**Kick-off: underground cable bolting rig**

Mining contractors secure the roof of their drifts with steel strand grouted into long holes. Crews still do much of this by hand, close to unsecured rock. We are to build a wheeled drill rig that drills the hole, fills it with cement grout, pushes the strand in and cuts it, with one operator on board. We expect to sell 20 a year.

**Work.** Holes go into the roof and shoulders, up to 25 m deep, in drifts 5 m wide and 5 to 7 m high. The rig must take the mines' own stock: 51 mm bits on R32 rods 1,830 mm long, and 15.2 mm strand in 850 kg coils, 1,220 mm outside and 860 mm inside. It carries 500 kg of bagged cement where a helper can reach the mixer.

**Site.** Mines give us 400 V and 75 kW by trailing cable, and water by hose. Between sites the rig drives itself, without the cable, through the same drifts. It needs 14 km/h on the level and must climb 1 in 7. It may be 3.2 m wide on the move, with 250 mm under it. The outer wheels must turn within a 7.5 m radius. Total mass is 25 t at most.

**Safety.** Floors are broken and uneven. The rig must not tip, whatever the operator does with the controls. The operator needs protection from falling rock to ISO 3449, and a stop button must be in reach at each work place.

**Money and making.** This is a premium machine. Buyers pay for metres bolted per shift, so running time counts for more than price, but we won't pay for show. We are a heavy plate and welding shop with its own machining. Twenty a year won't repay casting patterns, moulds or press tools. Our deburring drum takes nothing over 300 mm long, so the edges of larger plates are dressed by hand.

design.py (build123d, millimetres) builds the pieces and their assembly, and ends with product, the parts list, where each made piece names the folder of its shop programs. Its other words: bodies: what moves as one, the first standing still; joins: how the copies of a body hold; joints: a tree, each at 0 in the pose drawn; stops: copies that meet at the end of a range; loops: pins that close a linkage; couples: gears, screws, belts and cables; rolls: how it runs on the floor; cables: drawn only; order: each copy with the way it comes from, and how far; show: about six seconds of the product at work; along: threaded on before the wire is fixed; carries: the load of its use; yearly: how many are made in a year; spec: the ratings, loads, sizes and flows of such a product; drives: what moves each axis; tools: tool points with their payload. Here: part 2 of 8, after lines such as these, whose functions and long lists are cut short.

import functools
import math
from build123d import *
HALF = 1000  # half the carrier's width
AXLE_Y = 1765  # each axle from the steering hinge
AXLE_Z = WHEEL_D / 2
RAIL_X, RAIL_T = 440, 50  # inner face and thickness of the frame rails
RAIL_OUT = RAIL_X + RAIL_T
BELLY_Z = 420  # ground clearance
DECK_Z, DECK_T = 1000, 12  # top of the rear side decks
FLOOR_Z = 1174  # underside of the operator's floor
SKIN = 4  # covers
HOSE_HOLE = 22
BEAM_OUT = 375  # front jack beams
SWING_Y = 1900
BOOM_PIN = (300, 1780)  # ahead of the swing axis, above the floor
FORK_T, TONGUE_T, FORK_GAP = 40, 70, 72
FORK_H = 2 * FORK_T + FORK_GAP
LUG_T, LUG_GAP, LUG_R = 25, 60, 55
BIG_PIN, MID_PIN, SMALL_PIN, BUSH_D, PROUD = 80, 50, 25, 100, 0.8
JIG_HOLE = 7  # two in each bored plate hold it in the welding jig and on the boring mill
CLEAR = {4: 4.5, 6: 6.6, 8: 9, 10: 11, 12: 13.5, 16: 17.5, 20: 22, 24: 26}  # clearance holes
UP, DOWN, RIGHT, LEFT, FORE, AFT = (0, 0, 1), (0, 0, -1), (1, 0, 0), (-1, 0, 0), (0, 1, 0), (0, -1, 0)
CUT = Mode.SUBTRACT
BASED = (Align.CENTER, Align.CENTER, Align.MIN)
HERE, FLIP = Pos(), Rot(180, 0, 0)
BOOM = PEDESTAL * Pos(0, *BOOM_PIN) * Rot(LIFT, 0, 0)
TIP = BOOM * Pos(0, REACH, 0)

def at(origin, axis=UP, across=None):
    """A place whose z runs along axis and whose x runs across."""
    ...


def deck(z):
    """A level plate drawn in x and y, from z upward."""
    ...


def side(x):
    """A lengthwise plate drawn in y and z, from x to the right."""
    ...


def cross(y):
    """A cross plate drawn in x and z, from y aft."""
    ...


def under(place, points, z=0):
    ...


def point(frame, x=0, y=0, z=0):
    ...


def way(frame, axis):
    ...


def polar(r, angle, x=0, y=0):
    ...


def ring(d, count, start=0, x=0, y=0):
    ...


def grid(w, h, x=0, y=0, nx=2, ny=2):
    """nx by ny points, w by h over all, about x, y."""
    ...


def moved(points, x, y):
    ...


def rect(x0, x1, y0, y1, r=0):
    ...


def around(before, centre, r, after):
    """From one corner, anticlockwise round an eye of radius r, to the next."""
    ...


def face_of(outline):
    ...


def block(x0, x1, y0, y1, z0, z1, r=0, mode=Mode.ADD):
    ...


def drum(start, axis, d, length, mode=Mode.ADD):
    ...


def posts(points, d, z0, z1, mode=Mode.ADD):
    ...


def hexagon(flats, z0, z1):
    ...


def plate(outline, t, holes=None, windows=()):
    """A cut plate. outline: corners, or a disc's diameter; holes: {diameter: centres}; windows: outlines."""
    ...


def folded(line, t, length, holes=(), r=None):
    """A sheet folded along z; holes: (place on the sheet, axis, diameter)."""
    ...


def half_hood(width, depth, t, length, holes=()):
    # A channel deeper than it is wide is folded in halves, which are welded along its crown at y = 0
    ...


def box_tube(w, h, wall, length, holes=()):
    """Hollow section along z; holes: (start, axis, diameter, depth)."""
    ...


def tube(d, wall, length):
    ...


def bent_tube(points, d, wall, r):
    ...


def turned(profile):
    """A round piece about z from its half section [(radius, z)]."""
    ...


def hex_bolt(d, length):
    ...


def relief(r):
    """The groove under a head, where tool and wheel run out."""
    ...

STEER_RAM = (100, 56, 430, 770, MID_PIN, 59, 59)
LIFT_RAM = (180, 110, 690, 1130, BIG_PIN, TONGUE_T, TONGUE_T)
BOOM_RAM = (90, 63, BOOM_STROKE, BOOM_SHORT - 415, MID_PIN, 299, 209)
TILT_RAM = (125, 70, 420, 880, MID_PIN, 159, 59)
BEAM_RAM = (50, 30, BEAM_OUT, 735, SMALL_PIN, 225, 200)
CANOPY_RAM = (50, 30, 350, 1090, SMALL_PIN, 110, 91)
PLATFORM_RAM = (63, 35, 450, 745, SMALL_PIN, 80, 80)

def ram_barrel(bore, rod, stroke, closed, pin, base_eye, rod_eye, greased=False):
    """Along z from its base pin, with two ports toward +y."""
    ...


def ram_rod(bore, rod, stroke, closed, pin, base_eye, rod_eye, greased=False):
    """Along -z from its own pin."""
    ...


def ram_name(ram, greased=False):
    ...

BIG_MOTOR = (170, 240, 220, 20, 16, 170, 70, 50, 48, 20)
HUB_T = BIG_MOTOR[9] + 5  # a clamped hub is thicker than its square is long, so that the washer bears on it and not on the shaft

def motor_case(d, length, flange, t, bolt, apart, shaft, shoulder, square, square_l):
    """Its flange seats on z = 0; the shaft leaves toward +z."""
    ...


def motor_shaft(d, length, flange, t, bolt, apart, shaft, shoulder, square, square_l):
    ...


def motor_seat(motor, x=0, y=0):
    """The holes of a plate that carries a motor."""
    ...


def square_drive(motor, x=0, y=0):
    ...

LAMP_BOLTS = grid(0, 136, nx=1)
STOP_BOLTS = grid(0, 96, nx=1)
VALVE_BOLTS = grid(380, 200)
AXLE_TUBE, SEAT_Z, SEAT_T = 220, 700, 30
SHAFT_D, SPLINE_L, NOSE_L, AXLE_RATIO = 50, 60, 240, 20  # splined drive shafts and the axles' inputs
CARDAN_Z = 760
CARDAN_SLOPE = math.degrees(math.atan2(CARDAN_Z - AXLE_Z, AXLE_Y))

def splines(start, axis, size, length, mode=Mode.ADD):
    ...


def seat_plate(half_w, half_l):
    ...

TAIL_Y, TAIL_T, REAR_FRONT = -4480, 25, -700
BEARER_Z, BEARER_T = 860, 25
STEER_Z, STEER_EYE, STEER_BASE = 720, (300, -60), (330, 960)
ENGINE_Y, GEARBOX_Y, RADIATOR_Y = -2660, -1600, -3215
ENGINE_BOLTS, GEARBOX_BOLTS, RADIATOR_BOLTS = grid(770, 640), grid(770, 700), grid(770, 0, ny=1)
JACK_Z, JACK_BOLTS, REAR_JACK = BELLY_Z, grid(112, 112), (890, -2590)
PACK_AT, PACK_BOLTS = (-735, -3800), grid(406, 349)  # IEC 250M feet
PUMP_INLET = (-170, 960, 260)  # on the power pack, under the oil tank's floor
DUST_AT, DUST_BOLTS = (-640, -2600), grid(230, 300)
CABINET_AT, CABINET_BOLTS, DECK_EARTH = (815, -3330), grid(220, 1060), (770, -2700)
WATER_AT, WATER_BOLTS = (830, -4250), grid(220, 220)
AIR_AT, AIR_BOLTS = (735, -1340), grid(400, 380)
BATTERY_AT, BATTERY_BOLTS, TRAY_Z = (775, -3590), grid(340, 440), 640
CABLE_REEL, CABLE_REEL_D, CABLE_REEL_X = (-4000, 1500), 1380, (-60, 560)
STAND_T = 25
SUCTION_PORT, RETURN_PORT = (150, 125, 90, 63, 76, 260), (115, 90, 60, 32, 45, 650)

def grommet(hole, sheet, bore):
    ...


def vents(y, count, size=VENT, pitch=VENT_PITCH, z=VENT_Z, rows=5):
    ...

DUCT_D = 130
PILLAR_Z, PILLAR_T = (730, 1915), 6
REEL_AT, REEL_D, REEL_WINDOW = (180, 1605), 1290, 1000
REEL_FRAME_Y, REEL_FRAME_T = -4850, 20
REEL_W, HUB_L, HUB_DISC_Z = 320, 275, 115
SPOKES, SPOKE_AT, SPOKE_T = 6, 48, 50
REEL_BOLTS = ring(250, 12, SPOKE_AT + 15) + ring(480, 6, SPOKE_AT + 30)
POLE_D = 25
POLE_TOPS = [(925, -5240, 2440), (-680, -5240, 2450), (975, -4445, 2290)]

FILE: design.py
def marker_pole(top, foot):
    return bent_tube([(0, REEL_FRAME_Y - REEL_FRAME_T - top[1], foot - top[2]), (0, 0, foot - top[2]), (0, 0, 0)], POLE_D, 0, 50)


def make_right_pole():
    return marker_pole(POLE_TOPS[0], 1915)


def make_left_pole():
    return marker_pole(POLE_TOPS[1], 1985)


def make_corner_pole():
    return bent_tube([(-40, 0, PILLAR_Z[1] + PILLAR_T - POLE_TOPS[2][2]), (-40, 0, -300), (0, 0, -200), (0, 0, 0)], POLE_D, 0, 50)


def make_pole_cap():
    grip = (POLE_D - 0.8) / 2
    return turned([(grip + 1, -25), (28, -25), (28, 30), (20, 42), (0, 42), (0, 0), (grip, 0), (grip, -24)])


# The fairlead for the trailing cable and the water hose
FAIRLEAD_Z, FAIRLEAD_H, FAIRLEAD_ROLLERS = 735, 180, [(460, -4700), (-170, -4700)]


def make_fairlead_plate():
    return plate([(-260, TAIL_Y - TAIL_T), (-260, -4770, 60), (680, -4770, 60), (680, TAIL_Y - TAIL_T)], DECK_T, {SMALL_PIN: FAIRLEAD_ROLLERS}, [rect(-90, 370, -4700, -4570, 40)])


def make_fairlead_roller():
    return turned([(SMALL_PIN / 2, 0), (39, 0), (40, 1), (40, FAIRLEAD_H - 2), (39, FAIRLEAD_H - 1), (SMALL_PIN / 2, FAIRLEAD_H - 1)])


def make_tail_handle():
    return bent_tube([(0, 0, 0), (0, -200, 0), (0, -200, 220), (0, 0, 220)], POLE_D, 0, 50)


def make_reel_hub():
    inner = BUSH_D / 2
    return turned([(inner + 1, 0), (69, 0), (70, 1), (70, HUB_L - 1), (69, HUB_L), (inner + 1, HUB_L), (inner, HUB_L - 1), (inner, 1)])


def make_reel_back():
    return plate(REEL_D, 10, {140: [(0, 0)], 150: ring(400, SPOKES, SPOKE_AT)})


def make_reel_rim():
    return tube(REEL_D, 6, 60)


def make_hub_disc():
    return plate(620, 20, {140: [(0, 0)], 12: REEL_BOLTS})


def make_coil_arm():
    return plate([(310, 35), (429, 35), (429, 280, 10), (385, 280, 20), (370, 190, 20), (310, HUB_DISC_Z + 20)], SPOKE_T)


def make_strand_coil():
    turns = [(598 + 12 * (k % 2), 35 + 12.75 * k) for k in range(21)]
    face = [(598 - 14 * k, REEL_W - 30 - 10 * (k % 2)) for k in range(1, 13)]
    return turned([(430, 35), *turns, *face])


def make_clamp_disc():
    return plate(570, 15, {142: [(0, 0)], CLEAR[12]: REEL_BOLTS})


def make_reel_spoke():
    foot = HUB_DISC_Z + 35
    tip = REEL_WINDOW / 2 - 0.7
    return plate([(165, foot), (285, foot, 30), (400, REEL_W - 30, 20), (tip, REEL_W - 30), (tip, REEL_W), (385, REEL_W, 40), (270, foot + 30, 20), (165, foot + 30)], SPOKE_T)


def make_reel_ring():
    return plate(REEL_D, 10, {REEL_WINDOW: [(0, 0)]})


def make_spindle_cap():
    return plate(115, 15, {CLEAR[20]: [(0, 0)]})


def radial(angle, t):
    """A plate that stands on a radius, drawn in radius and z."""
    return Rot(0, 0, angle) * cross(t / 2)


# ======== Trailing cable reel ========
CABLE_CORE = 520


def spoked(disc, outer, inner, spoke):
    """Eight windows between two diameters."""
    with BuildPart() as flange:
        add(disc)
        with BuildSketch():
            Circle(outer / 2)
            Circle(inner / 2, mode=CUT)
            with PolarLocations(outer / 2, 8):
                Rectangle(outer, spoke, mode=CUT)
        extrude(amount=50, mode=CUT)
    return flange.part


def make_cable_flange():
    return spoked(plate(CABLE_REEL_D, 20, {}, [square_drive(BIG_MOTOR)]), CABLE_REEL_D - 60, CABLE_CORE + 80, 45)


def make_cable_core():
    return tube(CABLE_CORE, 8, CABLE_REEL_X[1] - CABLE_REEL_X[0] - 40)


def make_trailing_cable():
    turns = [(465 + 14 * (k % 2), 0.2 + 24.15 * k) for k in range(25)]
    return turned([(CABLE_CORE / 2, 0.2), *turns, (CABLE_CORE / 2, turns[-1][1])])


def make_slip_ring_case():
    return motor_case(*BIG_MOTOR)


def make_slip_ring_shaft():
    return motor_shaft(*BIG_MOTOR)


# ======== Drive line and power, under the hood ========
def feet(points, bolt, t=20, size=90):
    for x, y in points:
        block(min(x - size / 2, x / 2), max(x + size / 2, x / 2), y - size / 2, y + size / 2, 0, t, 8)
    posts(points, CLEAR[bolt], 0, t, CUT)


BEARER_TOP = BEARER_Z + BEARER_T
CRANK_Z = 230  # above the bearers

ENGINE = "diesel motor, four cylinders in line, 110 kW, with starter, 24 V alternator, air cleaner and catalyser"


def make_diesel_engine():
    with BuildPart() as engine:
        block(-170, 170, -380, 380, -260, 0, 30)  # sump
        block(-240, 240, -420, 420, 0, 520, 30)
        block(-150, 150, -400, 400, 520, 700, 40)  # head and rocker cover
        drum((0, 420, CRANK_Z), FORE, 450, 89)  # flywheel housing
        drum((0, -420, 440), AFT, 120, 40)
        drum((0, -455, 440), AFT, 520, 25)  # fan
        drum((-170, -350, 790), FORE, 220, 520)  # air cleaner
        drum((170, -300, 790), FORE, 220, 640)  # catalyser and muffler
        drum((255, 120, 130), FORE, 110, 260)  # starter
        drum((-255, -400, 400), FORE, 140, 180)  # alternator
        feet(ENGINE_BOLTS, 16)
        drum((0, -420, CRANK_Z), FORE, 80.1, 900, CUT)
        drum((0, 449.8, CRANK_Z), FORE, 402, 60, CUT)
    return engine.part


def make_crankshaft():
    with BuildPart() as crank:
        add(turned([(0, -450), (65, -450), (65, -420.2), (40, -420.2), (40, 450), (200, 450), (200, 490), (0, 490)]))
        splines((0, 0, 490), DOWN, SHAFT_D + 0.1, 30, CUT)
    return crank.part


GEARBOX = "three-speed powershift gearbox with torque converter, drop box and 28 cm3 steering and brake pump, 5:1 to 1.5:1"
TOP_GEAR, DROP_Y = 1.5, (270, 600)  # the drop box's faces, from the gearbox's middle
CARDAN_DROP, AXLE_DROP = BEARER_TOP + CRANK_Z - CARDAN_Z, CARDAN_Z - AXLE_Z
# Each shaft's height and its steps: from y, to y, diameter
GEARBOX_SHAFTS = [
    (BEARER_TOP + CRANK_Z, [(-569, 420, 80), (420, 480, 2 * CARDAN_DROP / (1 + TOP_GEAR) - 0.3)]),
    (CARDAN_Z, [(350, 410, AXLE_DROP - 0.3), (410, 420, 80), (420, 480, 2 * CARDAN_DROP / (1 + 1 / TOP_GEAR) - 0.3), (480, DROP_Y[1], 80)]),
    (AXLE_Z, [(DROP_Y[0], 350, 80), (350, 410, AXLE_DROP - 0.3)]),
]


def gearbox_shaft(k, play=0, mode=Mode.ADD):
    z, steps = GEARBOX_SHAFTS[k]
    for y0, y1, d in steps:
        drum((0, y0 - play, z - BEARER_TOP), FORE, d + play / 2, y1 - y0 + 2 * play, mode)


def make_gearbox():
    with BuildPart() as gearbox:
        drum((0, -550, CRANK_Z), FORE, 440, 220)  # converter
        block(-280, 280, -400, 560, 0, 520, 50)
        block(-235, 235, *DROP_Y, -425, 20, 50)
        block(-160, 160, -200, 300, 520, 600, 20)  # shift valves
        feet(GEARBOX_BOLTS, 16)
        for k in range(3):
            gearbox_shaft(k, 0.2, CUT)
    return gearbox.part


def make_gearbox_input():
    with BuildPart() as shaft:
        gearbox_shaft(0)
        splines((0, -569, CRANK_Z), AFT, SHAFT_D, 30)
    return shaft.part


def make_gearbox_front_output():
    with BuildPart() as shaft:
        gearbox_shaft(1)
        splines((0, DROP_Y[1], CARDAN_Z - BEARER_TOP), AFT, SHAFT_D + 0.1, SPLINE_L, CUT)
    return shaft.part


def make_gearbox_rear_output():
    with BuildPart() as shaft:
        gearbox_shaft(2)
        splines((0, DROP_Y[0], AXLE_Z - BEARER_TOP), FORE, SHAFT_D + 0.1, SPLINE_L, CUT)
    return shaft.part


SPLINE_AT = NOSE_L - SPLINE_L + 0.2  # a shaft's end, from the axle's middle


def make_axle_shaft():
    length = GEARBOX_Y + DROP_Y[0] + SPLINE_L - 0.2 + AXLE_Y - SPLINE_AT
    with BuildPart() as shaft:
        splines((0, 0, 0), UP, SHAFT_D, length)
    return shaft.part


CARDAN = "cardan shaft with slip splines and a centre joint, 6 kNm"
CROSS_D, CROSS_SPAN, EAR_T = 26, 140, 20
CARDAN_MID = Pos(0, 0, CARDAN_Z)
REAR_YOKE, FRONT_YOKE = CARDAN_MID * at((0, 0, 0), AFT), CARDAN_MID * Rot(-CARDAN_SLOPE, 0, 0) * at((0, 0, 0), FORE)


def yoke_shaft(length, turn):
    """Along z from the cross; turn: its ears' angle from x."""
    half = CROSS_SPAN / 2
    with BuildPart() as shaft:
        for x in (-half, half - EAR_T):
            ear = Rot(0, 0, turn) * side(x)
            extrude(ear * face_of(around((-21, 100), (0, 0), 21, (21, 100))), EAR_T, way(ear, UP))
            drum(point(ear), way(ear, UP), CROSS_D + 0.1, EAR_T, CUT)
        with Locations(Pos(0, 0, 80) * Rot(0, 0, turn)):
            Box(CROSS_SPAN, 42, 25, align=BASED)
        drum((0, 0, 95), UP, 80, length - SPLINE_L - 97)
        drum((0, 0, length - SPLINE_L - 2), DOWN, 110, 160)  # slip sleeve
        splines((0, 0, length), DOWN, SHAFT_D, SPLINE_L + 2)
    return shaft.part


def make_rear_cardan():
    return yoke_shaft(-GEARBOX_Y - DROP_Y[1] + SPLINE_L - 0.2, 90)


def make_front_cardan():
    return yoke_shaft(math.hypot(AXLE_Y, AXLE_DROP) - SPLINE_AT, 0)


def make_cardan_cross():
    with BuildPart() as spider:
        for axis in (Vector(RIGHT), Vector(UP)):
            drum(-axis * CROSS_SPAN / 2, axis, CROSS_D, CROSS_SPAN)
            drum(-axis * (CROSS_SPAN / 2 - EAR_T - 0.2), axis, CROSS_D + 6, CROSS_SPAN - 2 * EAR_T - 0.4)
        Sphere(25)
    return spider.part


def make_radiator():
    with BuildPart() as radiator:
        block(-335, 335, -60, 60, 0, 850, 10)
        for z in range(90, 780, 70):
            block(-300, 300, -61, -52, z, z + 45, mode=CUT)
        feet(RADIATOR_BOLTS, 16)
    return radiator.part


def make_power_pack():
    with BuildPart() as pack:
        drum((0, -330, 250), FORE, 400, 660)
        with Locations(at((0, 0, 250), FORE)), PolarLocations(205, 18):
            Box(36, 8, 600)  # cooling fins
        drum((0, -480, 250), FORE, 450, 170)  # fan cowl
        drum((0, 330, 250), FORE, 350, 170)  # bell housing
        block(-120, 120, 500, 800, 130, 390, 30)  # piston pump
        block(-70, 70, 800, 940, 180, 320, 20)  # gear pump
        drum(PUMP_INLET, AFT, SUCTION_PORT[4] + 4, 360)  # suction manifold
        for y, d in ((650, 70), (870, 40)):
            drum((PUMP_INLET[0], y, PUMP_INLET[2]), RIGHT, d, 110)
        block(-120, 120, -50, 210, 440, 570, 15)  # terminal box
        block(-140, 140, -220, 220, 0, 110)
        feet(PACK_BOLTS, 20, 25, 70)
    return pack.part


def make_compressor():
    with BuildPart() as unit:
        block(-225, 225, -215, 215, 0, 15, 10)
        drum((-170, -75, 150), RIGHT, 240, 340)
        block(-120, 120, -150, 0, 15, 100)
        drum((60, 115, 15), UP, 180, 430)
        block(-170, -50, 50, 160, 15, 300, 15)
        posts(AIR_BOLTS, CLEAR[12], 0, 15, CUT)
    return unit.part


def make_water_pump():
    with BuildPart() as pump:
        block(-130, 130, -130, 130, 0, 15, 10)
        drum((0, 0, 15), UP, 150, 260)
        drum((0, 0, 275), UP, 220, 260)
        drum((-120, 0, 70), RIGHT, 70, 240)
        posts(WATER_BOLTS, CLEAR[12], 0, 15, CUT)
    return pump.part


def make_dust_collector():
    with BuildPart() as filter_:
        block(-135, 135, -170, 170, 0, 12, 10)
        add(turned([(0, 12), (70, 12), (130, 250), (130, 800), (DUCT_D / 2 + 5, 860), (DUCT_D / 2 + 5, 900), (0, 900)]))
        posts(DUST_BOLTS, CLEAR[12], 0, 12, CUT)
    return filter_.part


def make_battery_box():
    with BuildPart() as box:
        block(-200, 200, -260, 260, 0, 240, 15)
        posts(grid(200, 400), 30, 240, 262)
        posts(BATTERY_BOLTS, 12, 0, 25, CUT)
    return box.part


JACK_STROKE, JACK_OUT, FOOT_H = 500, 300, 45
JACK = "jack cylinder 90/56 x 500 with head flange and load-holding valve, 210 bar, and a 24 V pressure switch that closes at 10 kN"
JACK_L = 680
JACK_SWITCH, JACK_SWITCH_H = (-38, 0), 50  # on the cap, behind the load-holding valve


def make_jack_barrel():
    with BuildPart() as barrel:
        drum((0, 0, 0), UP, 108, JACK_L)
        posts([JACK_SWITCH], 24, JACK_L, JACK_L + JACK_SWITCH_H / 2)
        posts([JACK_SWITCH], 18, JACK_L, JACK_L + JACK_SWITCH_H)  # its keyed plug
        block(-76, 76, -76, 76, -25, 0, 14)
        posts(JACK_BOLTS, CLEAR[16], -25, 0, CUT)
        drum((0, 0, -25), UP, 56.1, 200, CUT)
        drum((0, 0, 80), UP, 90, JACK_STROKE + 50.4, CUT)
    return barrel.part


def make_jack_rod():
    length = JACK_Z + 80.2 + JACK_STROKE - JACK_OUT - FOOT_H + 20
    with BuildPart() as rod:
        drum((0, 0, 0), UP, 56, length)
        drum((0, 0, length), UP, 89.9, 50)
        drum((0, 0, 0), UP, 20, 50, CUT)
    return rod.part


def make_jack_foot():
    seat = FOOT_H - 20
    return turned([(24, 0), (108, 0), (110, 2), (110, 16), (45, FOOT_H), (28.2, FOOT_H), (28.2, seat), (11, seat), (11, 15), (24, 15)])


# ======== Switch cabinet ========
CABINET = Pos(*CABINET_AT, DECK_Z)
CABINET_W, CABINET_L, CABINET_H, CABINET_T = 290, 960, 760, 8
CABINET_BACK = CABINET * side(CABINET_T - CABINET_W / 2)  # the inner face of its back wall
CABINET_DOOR_BOLTS = grid(CABINET_L - 100, CABINET_H - 70, 0, 10 + CABINET_H / 2, 3)
STARTER_AT, CHARGER_AT, CONTROLLER_AT, BOARD_AT = (-270, 500), (-270, 190), (190, 560), (190, 260)
STARTER_BOLTS, CHARGER_BOLTS, CONTROLLER_BOLTS, BOARD_BOLTS = grid(320, 0, ny=1), grid(280, 0, ny=1), grid(280, 0, ny=1), grid(110, 70)
EARTH_AT, GASKET_T = (400, 130), 3  # an earth screw in the back wall and one in the door
DOOR_X = CABINET_W / 2 + 0.8 * GASKET_T
BOARD_W, BOARD_H, STANDOFF = 120, 80, 12
GLANDS, GLAND_D = grid(0, 400, 0, 390, 1, 5), 44
WASHER_T, RING_LUG_T, RING_LUG_L = 1, 2, 32
DOOR_EARTH = under(CABINET * side(DOOR_X), [EARTH_AT])[0]
DECK_LUG = Pos(*DECK_EARTH, DECK_Z + WASHER_T) * Rot(0, 0, -90)
DOOR_LUG = DOOR_EARTH * Pos(0, 0, WASHER_T) * Rot(0, 0, 180)
BACK_LUGS = [CABINET_BACK * Pos(*EARTH_AT, WASHER_T + k * RING_LUG_T) * Rot(0, 0, turn) for k, turn in enumerate((180, -90, 90))]


def make_cabinet_base():
    return plate(rect(-CABINET_W / 2, CABINET_W / 2, -560, 560, 15), 10, {CLEAR[12]: CABINET_BOLTS})


def make_cabinet_back():
    bolts = moved(STARTER_BOLTS, *STARTER_AT) + moved(CHARGER_BOLTS, *CHARGER_AT) + moved(CONTROLLER_BOLTS, *CONTROLLER_AT)
    return plate(rect(-CABINET_L / 2, CABINET_L / 2, 10, 10 + CABINET_H), CABINET_T, {8: [*bolts, EARTH_AT], 4: moved(BOARD_BOLTS, *BOARD_AT)})


def make_cabinet_shell():
    half, top, deep = CABINET_L / 2, 10 + CABINET_H, CABINET_W - 2 * CABINET_T
    holes = [((y, z, deep / 2), RIGHT, GLAND_D) for _, z in GLANDS for y in (half - 2, 2 - half)]
    return folded([(half, 10), (half, top), (-half, top), (-half, 10)], SKIN, deep, holes)


def make_cable_grommet():
    return grommet(GLAND_D, SKIN, 35)


CABINET_WINDOW = rect(25 - CABINET_L / 2, CABINET_L / 2 - 25, 70, CABINET_H - 50, 15)
CABINET_DOOR = rect(8 - CABINET_L / 2, CABINET_L / 2 - 8, 20, CABINET_H, 10)


def make_cabinet_front():
    return plate(rect(-CABINET_L / 2, CABINET_L / 2, 10, 10 + CABINET_H), CABINET_T, {8: CABINET_DOOR_BOLTS}, [CABINET_WINDOW])


def make_door_gasket():
    return plate(CABINET_DOOR, GASKET_T, {CLEAR[8]: CABINET_DOOR_BOLTS}, [CABINET_WINDOW])  # the door squeezes it by a fifth


def make_cabinet_door():
    return plate(CABINET_DOOR, 3, {CLEAR[8]: [*CABINET_DOOR_BOLTS, EARTH_AT]})


def make_earth_stud():
    return hex_bolt(8, 16)


def make_earth_lock_washer():
    return turned([(4.2, 0), (7.5, 0), (7.5, WASHER_T), (4.2, WASHER_T)])


def make_earth_lug():
    with BuildPart() as lug:
        posts([(0, 0)], 16, 0, RING_LUG_T)
        block(0, 20, -4, 4, 0, RING_LUG_T)
        drum((RING_LUG_L, 0, 5.5), LEFT, 10, 14)
        posts([(0, 0)], 8.4, 0, RING_LUG_T, CUT)
    return lug.part


def make_starter():
    with BuildPart() as starter:
        block(-175, 175, -150, 150, 0, 6, 6)
        for x, _ in grid(200, 0, nx=3, ny=1):
            block(x - 45, x + 45, -135, 10, 6, 150, 5)
        block(-90, 90, 30, 140, 6, 120, 5)
        posts(STARTER_BOLTS, CLEAR[8], 0, 6, CUT)
    return starter.part


def make_charger():
    with BuildPart() as charger:
        block(-155, 155, -100, 100, 0, 6, 6)
        block(-115, 115, -90, 90, 6, 190, 12)
        posts(CHARGER_BOLTS, CLEAR[8], 0, 6, CUT)
    return charger.part


def make_controller():
    with BuildPart() as controller:
        block(-155, 155, -90, 90, 0, 6, 6)
        block(-120, 120, -85, 85, 6, 55, 10)
        posts(grid(150, 0, 0, -45, 3, 1), 44, 55, 80)
        posts(CONTROLLER_BOLTS, CLEAR[8], 0, 6, CUT)
    return controller.part


def make_standoff():
    with BuildPart() as standoff:
        with BuildSketch():
            RegularPolygon(3.5, 6, major_radius=False)
        extrude(amount=STANDOFF)
        drum((0, 0, 0), DOWN, 4, 6)
        drum((0, 0, STANDOFF), DOWN, 4, 9, CUT)
    return standoff.part


def make_stop_relay_board():
    return plate(rect(-BOARD_W / 2, BOARD_W / 2, -BOARD_H / 2, BOARD_H / 2), 1.6, {4.3: BOARD_BOLTS})


def make_screw_m4x8():
    return turned([(0, -8), (2, -8), (2, 0), (4, 0), (4, 3.1, 1.5), (0, 3.1)])


# ======== Front frame ========
FRONT_REAR, FRONT_END = 700, 3200
TOWER_Y, TOWER_T, TOWER_Z = SWING_Y - 150, 50, 2060  # the boom support's face
SWING_FORK_Z = (900, 1902)
# Parked, the boom stands so far to the left that the head lies over the carrier's middle; a lobe of the pedestal's tongue then faces a sensor
PARK_SWING, LOBE_R = 8, 135
SENSOR_Z, SENSOR_D, SENSOR_L, SENSOR_PLUG, SENSOR_GAP = SWING_FORK_Z[1] + FORK_H / 2, 18, 75, 25, 3
PARK_SENSOR = at((0, SWING_Y - LOBE_R - SENSOR_GAP, SENSOR_Z), AFT)
SENSOR_SEAT = point(PARK_SENSOR)[1] - TOWER_Y + TOWER_T
SWING_RAM_Z, SWING_EYE, SWING_BASE = 1007, (-330, 0), (-330, 920)
FLOOR_TOP = FLOOR_Z + DECK_T
BEAM_Y, BEAM_Z, BEAM_BOX, BEAM_HALF = 2785, 600, 250, 740
JACK_X = 905 + BEAM_OUT
JACK_BOX, JACK_TOP = 170, 1170
BEAM_PIN_X = 50
HATCH_Y, HATCH_BOLTS, HATCH_TOP = 1070, grid(800, 560), FLOOR_TOP + DECK_T
SEAT_AT, SEAT_BOLTS = (0, 440), grid(380, 380)
CONSOLE_AT, CONSOLE_BOLTS = (0, 1150), grid(300, 200)
SLEEVE_AT, SLEEVE, SLEEVE_TOP = (620, 255), (130, 210), 2300
DASH_X, DASH_W, DASH_Y, DASH_TOP = 790, 380, (1700, 2260), 2070
DASH_VALVE = Pos(DASH_X, 1980, FLOOR_TOP) * Rot(0, 0, 90)
BUMPER_LAMP = (530, 560)


def make_front_rail():
    notch = [(AXLE_Y - 190, BELLY_Z), (AXLE_Y - 190, SEAT_Z, 60), (AXLE_Y + 190, SEAT_Z, 60), (AXLE_Y + 190, BELLY_Z)]
    tower = [(2060, 900, 40), (2000, FLOOR_Z), (TOWER_Y + 40, FLOOR_Z, 30), (TOWER_Y + 40, TOWER_Z), (1640, TOWER_Z), (1420, FLOOR_Z)]
    half = BEAM_BOX / 2 + 0.1
    outline = [(FRONT_REAR, BELLY_Z), *notch, (FRONT_END, BELLY_Z), (FRONT_END, 770), (2950, 900), *tower, (FRONT_REAR, FLOOR_Z)]
    return plate(outline, RAIL_T, {160: [(1230, 930)]}, [rect(BEAM_Y - half, BEAM_Y + half, BEAM_Z - half, BEAM_Z + half, 24)])


def make_front_cross():
    return plate(rect(-RAIL_X, RAIL_X, BELLY_Z, FLOOR_Z), FORK_T, {}, [rect(-410, 410, 600, 990, 30)])


def make_hinge_fork():
    return plate(around((20 - RAIL_X, FRONT_REAR), (0, 0), 110, (RAIL_X - 20, FRONT_REAR)), FORK_T, {BIG_PIN: [(0, 0)], JIG_HOLE: [(-100, 400), (100, 400)]})


def make_cylinder_lug():
    reach = RAIL_X - STEER_BASE[0]
    return plate(around((reach, 170), (0, 0), LUG_R, (reach, -LUG_R)), LUG_T, {MID_PIN: [(0, 0)], JIG_HOLE: [(70, 0), (70, 80)]})


def make_axle_seat():
    return seat_plate(RAIL_X, 300)


def make_boom_support():
    windows = [rect(-415, -185, 925, 1090, 25), rect(230, 400, 925, 1090, 40)]
    return plate(rect(-RAIL_X, RAIL_X, SEAT_Z + SEAT_T, TOWER_Z), TOWER_T, {SENSOR_D: [(0, SENSOR_Z)]}, windows)


def make_park_sensor():
    with BuildPart() as sensor:
        drum((0, 0, 0), UP, SENSOR_D, SENSOR_L)
        hexagon(24, SENSOR_SEAT, SENSOR_SEAT + 4)  # its lock nut is drawn in one with it
        drum((0, 0, SENSOR_L), UP, 14, SENSOR_PLUG)
    return sensor.part


def make_swing_fork():
    return plate(around((160, TOWER_Y - SWING_Y), (0, 0), 105, (-160, TOWER_Y - SWING_Y)), FORK_T, {BIG_PIN: [(0, 0)], JIG_HOLE: [(-80, -95), (80, -95)]})


def make_front_belly():
    return plate(rect(-RAIL_X, RAIL_X, 2100, 2640), FORK_T, {100: [(0, 2370)]})


def make_nose_deck():
    return plate(rect(-RAIL_X, RAIL_X, 2560, 2960), FORK_T, {60: grid(2 * BEAM_PIN_X, 0, 0, BEAM_Y, ny=1)})


def make_nose_cross():
    return plate(rect(-RAIL_X, RAIL_X, BELLY_Z, 860), FORK_T, {120: grid(500, 0, 0, 620, ny=1)})


def make_beam_housing():
    holes = [((0, -BEAM_BOX / 2, BEAM_HALF + x), FORE, SMALL_PIN, BEAM_BOX) for x in (BEAM_PIN_X, -BEAM_PIN_X)]
    holes += [((-BEAM_BOX / 2, 0, BEAM_HALF + x), RIGHT, HOSE_HOLE, 12) for x in (75, -75)]
    return box_tube(BEAM_BOX, BEAM_BOX, 12, 2 * BEAM_HALF, holes)


def make_bumper():
    x, z = BUMPER_LAMP
    holes = [((FRONT_END + 6, v, 770 + u), RIGHT, 8) for hand in (1, -1) for u, v in moved(LAMP_BOLTS, hand * x, z)]
    holes += [((FRONT_END + 6, z, 770 + hand * x), RIGHT, 22) for hand in (1, -1)]
    return folded([(FRONT_END - 120, 390), (FRONT_END + 10, 390), (FRONT_END + 10, 850), (FRONT_END - 120, 850)], 10, 1540, holes, 20)


def make_floor():
    right = [(740, 130, 40), (740, 1100, 40), (HALF, 1100, 30), (HALF, 2380, 30), (590, 2380, 30), (590, 1690), (RAIL_OUT + 1, 1690), (RAIL_OUT + 1, 1400)]
    valves = [point(DASH_VALVE, *p)[:2] for p in VALVE_BOLTS]
    holes = {12: moved(HATCH_BOLTS, 0, HATCH_Y) + valves + [(-x, y) for x, y in valves], 10: moved(SEAT_BOLTS, *SEAT_AT), 160: grid(1180, 0, 0, 1560, ny=1)}
    return plate(right + [(-x, *rest) for x, *rest in right[::-1]], DECK_T, holes, [rect(-415, 415, 830, 1310, 30)])


def make_floor_hatch():
    holes = {CLEAR[12]: HATCH_BOLTS, 12: moved(CONSOLE_BOLTS, 0, CONSOLE_AT[1] - HATCH_Y), 60: [(0, CONSOLE_AT[1] - HATCH_Y)]}
    return plate(rect(-435, 435, -305, 305, 20), DECK_T, holes)


def make_entry_step():
    slots = [((x, 450, z), FORE, 40) for x, z in grid(300, 200, -760, 190, 4, 3)]
    return folded([(-HALF, 520), (-HALF, 446), (-RAIL_OUT, 446), (-RAIL_OUT, 700)], 8, 380, slots)


# ======== Front jacks ========
BEAM_L = 720


def make_jack_beam():
    size = BEAM_BOX - 25
    return box_tube(size, size, 12, BEAM_L, [((0, -size / 2, BEAM_L - 35), FORE, SMALL_PIN, size)])


def make_beam_end():
    return plate(rect(-135, 135, -135, 135, 15), 15)


def make_jack_housing():
    return box_tube(JACK_BOX - 30, JACK_BOX, 8, JACK_TOP - JACK_Z - 20)


def make_jack_seat():
    return plate(rect(-85, 85, -100, 100, 12), 20, {112: [(0, 0)], 16: JACK_BOLTS})


def make_jack_cap():
    return plate(rect(-78, 78, -93, 93, 18), 8, {}, [rect(JACK_SWITCH[0] - 20, 25, -25, 25, 20)])


def make_beam_barrel():
    return ram_barrel(*BEAM_RAM)


def make_beam_rod():
    return ram_rod(*BEAM_RAM)


# ======== Operator's station ========
ROOF_Z, ROOF_Y, ROOF_HALF = 3270, (-420, 1440), 700
SLEEVE_WALL, CANOPY_PLAY = 9, (3, 1)  # across, where two welded posts must enter two welded sleeves, and lengthwise
CANOPY_POST = [size - 2 * SLEEVE_WALL - play for size, play in zip(SLEEVE, CANOPY_PLAY)]
ROOF_BEAM = (CANOPY_POST[0], 120)
ROOF_UNDER = ROOF_Z - 8 - ROOF_BEAM[1]
POST_Z, CANOPY_PIN_Z, SLEEVE_HOSE_Z = 1750, (1260, 2700), 1330
ROOF_LAMP, GUARD_BOLTS = (600, 3080), grid(700, 0, 0, -30, 3, 1)

def make_canopy_sleeve():
    pin = ((-SLEEVE[0] / 2, 0, CANOPY_PIN_Z[0] - FLOOR_TOP), RIGHT, SMALL_PIN, SLEEVE[0])
    hose = ((0, SLEEVE[1] / 2, SLEEVE_HOSE_Z - FLOOR_TOP), AFT, HOSE_HOLE, SLEEVE_WALL)
    return box_tube(*SLEEVE, SLEEVE_WALL, SLEEVE_TOP - FLOOR_TOP, [pin, hose])


def make_canopy_post():
    w = CANOPY_POST[0]
    return box_tube(*CANOPY_POST, 8, ROOF_UNDER - POST_Z, [((-w / 2, 0, CANOPY_PIN_Z[1] - POST_Z), RIGHT, SMALL_PIN, w)])


def make_roof_beam():
    return box_tube(*ROOF_BEAM, 8, ROOF_Y[1] - ROOF_Y[0] - 12)


def make_roof_cross():
    return box_tube(100, 100, 8, 2 * SLEEVE_AT[0] - ROOF_BEAM[0])


def make_roof():
    return folded([(ROOF_HALF, -90), (ROOF_HALF, 0), (-ROOF_HALF, 0), (-ROOF_HALF, -90)], 8, ROOF_Y[1] - ROOF_Y[0] - 12)


def make_roof_end():
    x, z = ROOF_LAMP
    ear = [(x - 80, ROOF_UNDER, 20), (x - 80, z - 95, 20), (ROOF_HALF, z - 95, 20), (ROOF_HALF, ROOF_Z, 24)]
    holes = {8: moved(LAMP_BOLTS, x, z) + moved(LAMP_BOLTS, -x, z), 22: [(x, z), (-x, z)], 10: moved(GUARD_BOLTS, 0, 3230)}
    return plate(ear + [(-u, *rest) for u, *rest in ear[::-1]], DECK_T, holes)


def make_front_guard():
    slope, top = math.radians(27), 3230
    line = [(0, top), (0, top - 90), (640 * math.sin(slope), top - 90 - 640 * math.cos(slope))]
    mesh = Pos(*line[1], 450) * Rot(0, 0, math.degrees(slope) - 90) * cross(10)
    with BuildPart() as guard:
        add(folded(line, SKIN, 900, [((2, top + v, 450 + u), RIGHT, CLEAR[10]) for u, v in GUARD_BOLTS]))
        with Locations(mesh), Locations(*grid(520, 780, 325, 0, 9, 13)):
            Box(57, 57, 40, mode=CUT)
    return guard.part


def make_canopy_barrel():
    return ram_barrel(*CANOPY_RAM)


def make_canopy_rod():
    return ram_rod(*CANOPY_RAM)


def make_seat():
    with BuildPart() as seat:
        block(-215, 215, -215, 215, 0, 10, 15)
        block(-150, 150, -150, 150, 10, 380, 30)
        block(-160, 160, -230, 260, 380, 480, 60)
        block(-160, 160, -290, -180, 430, 1080, 45)
        block(-250, 250, -160, 160, 390, 490, 50)
        block(-245, 245, -285, -215, 560, 960, 30)
        posts(SEAT_BOLTS, CLEAR[10], 0, 10, CUT)
    return seat.part


def make_console():
    with BuildPart() as console:
        block(-175, 175, -125, 125, 0, 10, 15)
        block(-100, 100, -75, 75, 10, 700, 20)
        with BuildSketch(Plane.YZ):
            add(face_of([(-70, 700), (75, 700), (75, 940, 15), (30, 940, 15), (-70, 790, 15)]))
        extrude(amount=380, both=True)
        posts(grid(600, 0, 0, -30, 4, 1), 30, 820, 980)
        drum((0, -60, 760), (0, -0.8, 0.6), 45, 170)
        drum((0, -190, 858), (0, -0.8, 0.6), 300, 25)
        posts(CONSOLE_BOLTS, CLEAR[12], 0, 10, CUT)
    return console.part


DASH_LAMP = (880, 1760, 200)  # x, y, height on its stalk
CURTAIN_BOLTS = grid(300, 0, 0, DASH_TOP - 30, 3, 1)


def make_dash_hood():
    return half_hood(DASH_W, DASH_TOP - FLOOR_TOP, 5, DASH_Y[1] - DASH_Y[0])


def make_dash_front():
    half = DASH_W / 2
    return plate(rect(-half, half, FLOOR_TOP, DASH_TOP), 8, {8: CURTAIN_BOLTS, 160: [(0, 1290)]})


def make_curtain():
    return plate(rect(-DASH_W / 2, DASH_W / 2, 1400, DASH_TOP, 10), 8, {CLEAR[8]: CURTAIN_BOLTS})


def make_lamp_stalk():
    return plate([(-30, 0), (30, 0), (30, 100), (60, 110, 10), (60, 295, 15), (-60, 295, 15), (-60, 110, 10), (-30, 100)], 8, {8: moved(LAMP_BOLTS, 0, DASH_LAMP[2]), 22: [(0, DASH_LAMP[2])]})


PANEL_BOLTS = grid(0, 260, nx=1)
PANEL_AT = (1230, 1900)


def make_panel_stand():
    y, z = PANEL_AT
    return plate(rect(y - 110, y + 110, FLOOR_TOP, z + 160), 10, {8: moved(PANEL_BOLTS, y, z) + moved(STOP_BOLTS, y, z - 300), 22: [(y, z), (y, z - 300)]})


def make_mixer_panel():
    with BuildPart() as panel:
        block(-95, 95, -115, 115, 0, 130, 12)
        block(-20, 20, -145, 145, 0, 6, 8)
        posts(grid(110, 130, nx=3), 26, 130, 142)
        posts(PANEL_BOLTS, CLEAR[8], 0, 6, CUT)
    return panel.part


# The strand leaves the carrier through a guide beside the right jack
GUIDE_BOX = [(3020, 725), (3020, 1130, 18), (2880, 1310, 18), (2690, 1310), (2690, 725)]


def make_strand_guide_box():
    return folded([p[:2] for p in GUIDE_BOX[:4]], 6, 230, [((3017, 990, 115), RIGHT, 60)])


def make_guide_box_side():
    return plate(GUIDE_BOX, 6, {}, [rect(2740, 2880, 800, 1040, 15)])


# ======== Mixer deck, mixer and platform ========
SIDE_DECK_Z, SIDE_DECK_X, SIDE_DECK_Y = 512, 1480, (-300, 2480)
MIXER_AT, MIXER_D, NECK_D, MIXER_Z = (1070, -40), 590, 460, (690, 1475, 1900)
MIXER = Pos(*MIXER_AT, 0)
LID_BOLTS = ring(500, 6, 30)
OUTLET_AT, OUTLET_D, INLET_Z = (0, 150), 80, MIXER_Z[0] - 16.5
PUMP_AT, PUMP_BOLTS = (1070, 620), grid(170, 480)
PLATFORM_X, PLATFORM_Y = (1500, 2160), (-305, 1620)
FOLD_AT = (1490, 545)
FOLD_BASE, FOLD_EYE = (1340, 1565), (1800, 465)
RAIL_D, HOOP_W, HOOP_H, STAKE_L = 34, 450, 1050, 1040
HOOP_X, HOOP_Y, STAKE_AT = 1795, (-255, 1570), (2120, -255)


def make_side_deck():
    y0, y1 = SIDE_DECK_Y
    outline = [(RAIL_OUT, 1130), (RAIL_OUT, 500), (850, -200, 60), (1000, y0, 60), (SIDE_DECK_X, y0), (SIDE_DECK_X, y1), (RAIL_OUT, y1), (RAIL_OUT, 2400), (1320, 2400, 40), (1320, 1130, 40)]
    return plate(outline, DECK_T, {12: moved(PUMP_BOLTS, *PUMP_AT)})


def make_side_beam():
    return box_tube(100, 100, 8, SIDE_DECK_Y[1] - SIDE_DECK_Y[0])


def make_deck_gusset():
    return plate([(RAIL_OUT, SIDE_DECK_Z), (1380, SIDE_DECK_Z), (1380, 600), (700, 880), (RAIL_OUT, 880)], 20, {100: [(700, 700)]})


def make_rear_side_guard():
    return plate(rect(1130, PLATFORM_Y[1] + 1, SIDE_DECK_Z, 1290), 6, {}, vents(1375, 2, (150, 20), (200, 250), 950, 2))


def make_front_side_guard():
    return plate([(PLATFORM_Y[1] + 21, SIDE_DECK_Z), (2420, SIDE_DECK_Z), (2420, 1100), (2250, 1290), (PLATFORM_Y[1] + 21, 1290)], 6, {}, [rect(2270, 2370, 570, 760, 30)])


def make_fold_post():
    x, z = FOLD_AT
    foot = around((SIDE_DECK_X - 60, SIDE_DECK_Z), FOLD_AT, 32, (1440, 680))
    return plate([(1320, SIDE_DECK_Z), *foot, *around((1440, 1300), FOLD_BASE, 45, (1320, 1300))], 20, {SMALL_PIN: [FOLD_AT, FOLD_BASE]})


def make_fold_lug():
    return plate([(1380, SIDE_DECK_Z), *around((SIDE_DECK_X - 60, SIDE_DECK_Z), FOLD_AT, 32, (1380, 600))], 20, {SMALL_PIN: [FOLD_AT]})


def make_hoop():
    half = HOOP_W / 2
    return bent_tube([(-half, 0, 0), (-half, 0, HOOP_H), (half, 0, HOOP_H), (half, 0, 0)], RAIL_D, 3, 110)


def make_hoop_bar():
    return tube(22, 3, HOOP_W - RAIL_D)


def make_stake():
    return tube(RAIL_D, 5, STAKE_L)


def make_stake_cap():
    return plate(RAIL_D - 1, 3)


def make_socket():
    return tube(45, 5, 100)


def make_hand_rail():
    return bent_tube([(1400, 0, SIDE_DECK_Z), (1400, 0, 1830), (700, 0, 1830), (700, 0, FLOOR_TOP)], RAIL_D, 3, 110)


def make_mixer_leg():
    return plate(rect(-170, 170, SIDE_DECK_Z, MIXER_Z[0] - 10), 15, {80: [(0, 595)]})


def make_mixer_bottom():
    return plate(MIXER_D + 20, 10, {40.4: [(0, 0)], OUTLET_D: [OUTLET_AT]})


def make_bearing_cover():
    return plate(70, 6)  # closes the paddle's step bearing


def make_mixer_drum():
    return tube(MIXER_D, 6, MIXER_Z[1] - MIXER_Z[0])


def make_mixer_shoulder():
    return plate(MIXER_D + 20, 10, {NECK_D - 12: [(0, 0)]})


def make_mixer_neck():
    return tube(NECK_D, 5, MIXER_Z[2] - MIXER_Z[1] - 22)


def make_mixer_flange():
    return plate(540, DECK_T, {NECK_D - 12: [(0, 0)], 10: LID_BOLTS})


LID_H = 90


def make_lid_flange():
    return plate(540, 6, {NECK_D - 12: [(0, 0)], CLEAR[10]: LID_BOLTS})


def make_lid_band():
    return tube(NECK_D, 6, LID_H)


def make_lid_top():
    # Cement and water go in through slots that a finger can't reach the paddle through
    slots = [[(*point(Rot(0, 0, angle), x, y)[:2], r) for x, y, r in rect(168, 210, -10, 10, 5)] for angle in range(-56, 125, 15)]
    return plate(NECK_D, 20, motor_seat(BIG_MOTOR) | {80: [(0, -170)]}, slots)


LID_TOP = MIXER_Z[2] + 6 + LID_H + 20
PADDLE_TOP = LID_TOP - BIG_MOTOR[7]


def make_paddle():
    low, high = MIXER_Z[0] + 30, PADDLE_TOP - HUB_T
    right = [(215, low, 20), (215, 1400, 20), (75, 1480, 20), (75, high), (45, high), (45, high - 90, 10)]
    windows = [rect(x - 60, x + 60, z - 110, z + 110, 25) for x, z in grid(220, 320, 0, 1060)]
    return plate(right + [(-x, *rest) for x, *rest in right[::-1]], 15, {}, windows)


def make_paddle_hub():
    return plate(160, HUB_T, {}, [square_drive(BIG_MOTOR)])


def make_paddle_foot():
    return turned([(0, -10), (19, -10), (20, -9), *relief(20), (30, 0), (30, 29.8), (0, 29.8)])


def make_grout_pump():
    inlet = MIXER_AT[1] + OUTLET_AT[1] - PUMP_AT[1]
    with BuildPart() as pump:
        block(-105, 105, -265, 265, 0, 12, 10)
        block(-50, 50, -265, 265, 12, 60)
        drum((0, -700, 85), FORE, 130, 920)
        block(-70, 70, inlet - 80, inlet + 80, 85, INLET_Z - SIDE_DECK_Z, 20)  # inlet under the mixer
        posts([(0, inlet)], OUTLET_D, 85, INLET_Z - SIDE_DECK_Z, CUT)
        drum((0, 220, 85), FORE, 120, 200)
        posts(PUMP_BOLTS, CLEAR[12], 0, 12, CUT)
    return pump.part


def make_inlet_gasket():
    return plate(rect(-70, 70, -80, 80, 20), 8, {OUTLET_D: [(0, 0)]})  # squeezed to 6.5 under the mixer


PLATFORM_L = PLATFORM_Y[1] - PLATFORM_Y[0] - 40
PLATFORM_TOP, GRATING_T = SIDE_DECK_Z - 6, 8


def make_platform_beam():
    return box_tube(60, 100, 5, PLATFORM_L)


def make_platform_end():
    x0, x1 = PLATFORM_X
    outline = [(x0, 395), (x1, 395), (x1, PLATFORM_TOP + 20), *around((1600, PLATFORM_TOP + 20), FOLD_AT, 30, (x0, 496))]
    return plate(outline, 20, {SMALL_PIN: [FOLD_AT, FOLD_EYE]})


def make_platform_grating():
    x0, x1 = PLATFORM_X
    slots = [rect(x - 15, x + 15, y - 170, y + 170, 14) for x, y in grid(440, 1200, (x0 + x1) / 2, sum(PLATFORM_Y) / 2, 7, 4)]
    return plate(rect(x0 + 5, x1 - 5, PLATFORM_Y[0] + 20, PLATFORM_Y[1] - 20), GRATING_T, {}, slots)


def make_fold_boss():
    return plate(80, 20, {SMALL_PIN: [(0, 0)]})


def make_platform_step():
    return bent_tube([(0, -180, 0), (0, -180, -180), (0, 180, -180), (0, 180, 0)], 25, 0, 40)


def make_platform_barrel():
    return ram_barrel(*PLATFORM_RAM)


def make_platform_rod():
    return ram_rod(*PLATFORM_RAM)


def make_steering_barrel():
    return ram_barrel(*STEER_RAM, greased=True)


def make_steering_rod():
    return ram_rod(*STEER_RAM, greased=True)


# ======== Pedestal ========
BOOM_W, BOOM_H, BOOM_WALL = 300, 320, 15
INNER_W, INNER_H, INNER_WALL = 245, 265, 16
CHEEK_X = BOOM_W / 2 + FORK_T + 1  # inner face of the pedestal's cheeks
TONGUE_Z = [z + FORK_T + 1 for z in SWING_FORK_Z]
LIFT_BASE, LIFT_EYE_AT = (400, 1200), (1350, -290)  # on the pedestal, on the boom
BACK_Y, BACK_T = 115, 40


def make_pedestal_tongue():
    outline = [(CHEEK_X, 220), (-CHEEK_X, 220), *around((-CHEEK_X, BACK_Y), (0, 0), 105, (CHEEK_X, BACK_Y))]
    lobe = [polar(r, angle - 90 - PARK_SWING) for r, angle in ((100, -16), (LOBE_R, -3), (LOBE_R, 3), (100, 16))]  # for the park sensor
    with BuildPart() as tongue:
        add(plate(outline, TONGUE_T, {BUSH_D: [(0, 0)], JIG_HOLE: [(-100, 140), (100, 140)]}))
        add(plate(lobe, TONGUE_T))
    return tongue.part


def make_pedestal_back():
    return plate(rect(-CHEEK_X, CHEEK_X, TONGUE_Z[0] + TONGUE_T, TONGUE_Z[1]), BACK_T)


def make_pedestal_cheek():
    top = TONGUE_Z[1] + TONGUE_T
    outline = [(BACK_Y, TONGUE_Z[0]), (310, TONGUE_Z[0]), *around((310, 1380), BOOM_PIN, 120, (220, top)), (BACK_Y, top)]
    return plate(outline, FORK_T, {BIG_PIN: [BOOM_PIN], JIG_HOLE: [(220, 1100), (220, 1600)]})


def make_pedestal_lug():
    y = BACK_Y + BACK_T
    return plate(around((y, 1030), LIFT_BASE, 85, (y, 1380)), FORK_T, {BIG_PIN: [LIFT_BASE], JIG_HOLE: [(y + 80, 1130), (y + 80, 1280)]})


def make_swing_lever():
    x = -CHEEK_X - FORK_T
    return plate(around((x, 300), SWING_EYE, LUG_R, (x, BACK_Y + 10)), LUG_T, {MID_PIN: [SWING_EYE], JIG_HOLE: [(x - 70, 85), (x - 35, 170)]})


# ======== Telescopic boom ========
OUTER_Y, INNER_END = (280, 2250), -290
INNER_L = 2200
TELESCOPE_PINS = (200, -215)  # from the boom pin, from the wrist pin
HOME_SWITCH = (0, -40, 58)  # in the telescope cylinder's cap
TELESCOPE_RAM = f"{ram_name(BOOM_RAM)}, and a 24 V switch for the closed position"
PAD_L, PAD_T, PAD_BOLTS = 200, 12, grid(0, 120, nx=1)
HOSE_REEL, HOSE_REEL_D, HOSE_REEL_W, HOSE_CORE = (1700, 290), 1200, 230, 720
HOSE_REEL_AT = at((BOOM_W / 2, *HOSE_REEL), RIGHT)
SADDLE_T, BAND_T = 40, 30
TILT_BASE, TILT_EYE = (-1100, 90), (30, -280)  # on the inner boom, on the wrist
INNER_CHEEK_T, TILT_BLOCK, TILT_CHEEK_T, TILT_GAP = 30, 15, 20, TILT_RAM[5] + 1
TILT_CROSS = (-405, 135)
INNER_CHEEK_X = INNER_W / 2 + INNER_CHEEK_T
WRIST_TONGUE_X = INNER_W / 2 - 1 - TONGUE_T
TILT_X = -INNER_CHEEK_X - TILT_BLOCK - TILT_CHEEK_T - TILT_GAP / 2


def pad_places(w, h, y):
    """On the four faces of a tube, looking outward."""
    return [Pos(0, y, 0) * Rot(0, angle, 0) * Pos(0, 0, size / 2) for angle, size in ((0, h), (90, w), (180, h), (270, w))]


def pad_holes(w, h, wall, z, d):
    return [((x * w / 2, y * h / 2, z + v), (-x, -y, 0), d, wall) for x, y in ((1, 0), (-1, 0), (0, 1), (0, -1)) for _, v in PAD_BOLTS]


FRONT_PADS = pad_places(BOOM_W - 2 * BOOM_WALL, BOOM_H - 2 * BOOM_WALL, OUTER_Y[1] - PAD_L / 2 - 5)
REAR_PADS = pad_places(INNER_W, INNER_H, INNER_END - INNER_L + PAD_L / 2 + 5)


def make_outer_boom():
    length = OUTER_Y[1] - OUTER_Y[0]
    return box_tube(BOOM_W, BOOM_H, BOOM_WALL, length, pad_holes(BOOM_W, BOOM_H, BOOM_WALL, length - PAD_L / 2 - 5, CLEAR[10]))


def make_boom_cheek():
    outline = [(820, -50, 30), (820, 50, 30), *around((560, 125), (0, 0), 125 - 0.5, (560, -125))]
    return plate(outline, FORK_T, {BUSH_D: [(0, 0)], MID_PIN: [(TELESCOPE_PINS[0], 0)], JIG_HOLE: [(110, 70), (300, -70)]})


def make_lift_lug():
    y, root = LIFT_EYE_AT[0], -BOOM_H / 2 - SADDLE_T
    return plate(around((y - 100, root), LIFT_EYE_AT, 85, (y + 420, root)), FORK_T, {BIG_PIN: [LIFT_EYE_AT], JIG_HOLE: [(y + 100, root - 40), (y + 220, root - 40)]})


def make_lift_saddle():
    y, half = LIFT_EYE_AT[0], BOOM_W / 2 - 5
    return plate(rect(-half, half, y - 115, y + 485, 20), SADDLE_T)  # leads the lugs' load into the tube's side walls


def make_boom_band():
    y, half = OUTER_Y[1] - PAD_L / 2 - 5, BOOM_W / 2 - 5
    return plate(rect(-half, half, y - 40, y + 40, 10), BAND_T)  # backs a front pad


def make_hose_reel_stand():
    y = HOSE_REEL[0]
    return plate(around((y + 220, -110), HOSE_REEL, 150, (y - 220, -110)), STAND_T, motor_seat(BIG_MOTOR, *HOSE_REEL))


# The pads are faced on both sides from thicker stock, so that the telescope keeps its play
def make_front_pad():
    return plate(rect(-85, 85, -PAD_L / 2, PAD_L / 2), PAD_T, {10: PAD_BOLTS})


def make_rear_pad():
    with BuildPart() as pad:
        add(plate(rect(-85, 85, -PAD_L / 2, PAD_L / 2, 8), PAD_T))
        with Locations(*[(x, y, PAD_T) for x, y in PAD_BOLTS]):
            CounterSinkHole(CLEAR[10] / 2, 12.2, counter_sink_angle=90)
    return pad.part


def make_screw_m10x25():
    return turned([(0, -25), (5, -25), (5, -6.2), (11.2, 0), (0, 0)])


def make_inner_boom():
    return box_tube(INNER_W, INNER_H, INNER_WALL, INNER_L, pad_holes(INNER_W, INNER_H, INNER_WALL, PAD_L / 2 + 5, 10))


def make_tip_cheek():
    outline = [(-290, 215, 30), (-515, 215, 20), (-515, -95, 20), *around((-250, -120), (0, 0), 95, (-170, 125))]
    return plate(outline, INNER_CHEEK_T, {BIG_PIN: [(0, 0)], MID_PIN: [(TELESCOPE_PINS[1], 0)], JIG_HOLE: [(-400, 0), (-400, 130)]})


def make_tilt_block():
    return plate(rect(-505, -305, -85, 200, 10), TILT_BLOCK)


def make_tilt_bracket():
    y, z = TILT_BASE
    outline = [(-290, -130, 30), (-290, 215, 15), *around((-520, 215), TILT_BASE, 70, (y + 140, z - 70, 100)), (-520, -130, 100)]
    return plate(outline, TILT_CHEEK_T, {MID_PIN: [TILT_BASE], JIG_HOLE: [(y + 120, z), (y + 520, z)]})


def make_tilt_cross():
    return box_tube(200, 140, 12, TILT_GAP)


# The hoses for wrist and head are clamped to a hanger under the outer boom and to one under the tip, and hang in a loop between them
HANGER_R, HANGER_DROP, HANGER_T, HANGER_SLANT = 90, 220, 20, 25
BUNDLE_D, BUNDLE_CLAMP, BUNDLE_BOLTS = 70, (45, 115, 98), grid(0, 90, nx=1)  # DIN 3015-2 group 6S
TWIN_D, TWIN_APART, TWIN_AHEAD = 24, 60, 25
TWIN_CLAMP, TWIN_BOLTS = (30, 145, 68), grid(0, 2 * TWIN_APART, nx=1, ny=3)  # heavy twin series, group 5S-D
BOOM_HANGER = BOOM * side(-130) * Pos(1650, -BOOM_H / 2 - SADDLE_T - HANGER_DROP)
TIP_HANGER = TIP * side(-70) * Pos(-390, -INNER_H / 2 - HANGER_DROP)
CLAMP_PLACES = [BOOM_HANGER * Rot(0, 0, -HANGER_SLANT), TIP_HANGER * Rot(0, 0, HANGER_SLANT)]
BUNDLE_CLAMPS, TWIN_CLAMPS = [place * deck(HANGER_T) for place in CLAMP_PLACES], [place * Pos(hand * TWIN_AHEAD, 0) * FLIP for hand, place in zip((1, -1), CLAMP_PLACES)]


def make_hose_hanger():
    bolts = {d: [point(Rot(0, 0, -HANGER_SLANT), *p)[:2] for p in points] for d, points in ((12, BUNDLE_BOLTS), (10, moved(TWIN_BOLTS, TWIN_AHEAD, 0)))}
    return plate(around((-HANGER_R, HANGER_DROP), (0, 0), HANGER_R, (HANGER_R, HANGER_DROP)), HANGER_T, bolts)


def hose_clamp(size, d, hoses, bolt, bolts):
    """The hoses run along x; its halves and cover plate are drawn in one"""
    length, width, high = size
    with BuildPart() as clamp:
        block(-length / 2, length / 2, -width / 2, width / 2, 0, high, 5)
        for y in hoses:
            drum((-length / 2, y, high / 2), RIGHT, d, length, CUT)
        posts(bolts, CLEAR[bolt], 0, high, CUT)
    return clamp.part


def make_bundle_clamp():
    return hose_clamp(BUNDLE_CLAMP, BUNDLE_D, [0], 12, BUNDLE_BOLTS)


def make_twin_clamp():
    return hose_clamp(TWIN_CLAMP, TWIN_D, [-TWIN_APART / 2, TWIN_APART / 2], 10, TWIN_BOLTS)


def make_lift_barrel():
    return ram_barrel(*LIFT_RAM, greased=True)


def make_lift_rod():
    return ram_rod(*LIFT_RAM, greased=True)


def make_telescope_barrel():
    with BuildPart() as barrel:
        add(ram_barrel(*BOOM_RAM))
        drum(HOME_SWITCH, UP, 14, 25)
    return barrel.part


def make_telescope_rod():
    return ram_rod(*BOOM_RAM)


def make_tilt_barrel():
    return ram_barrel(*TILT_RAM, greased=True)


def make_tilt_rod():
    return ram_rod(*TILT_RAM, greased=True)


# ======== Grout hose reel ========
def make_hose_flange():
    return spoked(plate(HOSE_REEL_D, 5, {90: [(0, 0)], 140: ring(350, 4, 20)}), HOSE_REEL_D - 150, HOSE_CORE + 20, 60)


def make_hose_core():
    return tube(HOSE_CORE, 4, HOSE_REEL_W)


def make_hose_reel_hub():
    return plate(190, HUB_T, {}, [square_drive(BIG_MOTOR)])


SWIVEL_BOLTS = ring(120, 4)
SWIVEL_Z = BIG_MOTOR[7] + HOSE_REEL_W + 5 + DECK_T


def make_swivel_seat():
    return plate(150, DECK_T, {90: [(0, 0)], 8: SWIVEL_BOLTS})


def make_grout_swivel():
    with BuildPart() as swivel:
        add(plate(150, 10, {CLEAR[8]: SWIVEL_BOLTS}))
        drum((0, 0, 10), UP, 70, 70)
    return swivel.part  # its standing inlet is drawn in one with the part that turns


SHAFT_WASHER_T = 8


def make_shaft_washer():
    return plate(76, SHAFT_WASHER_T, {CLEAR[16]: [(0, 0)]})
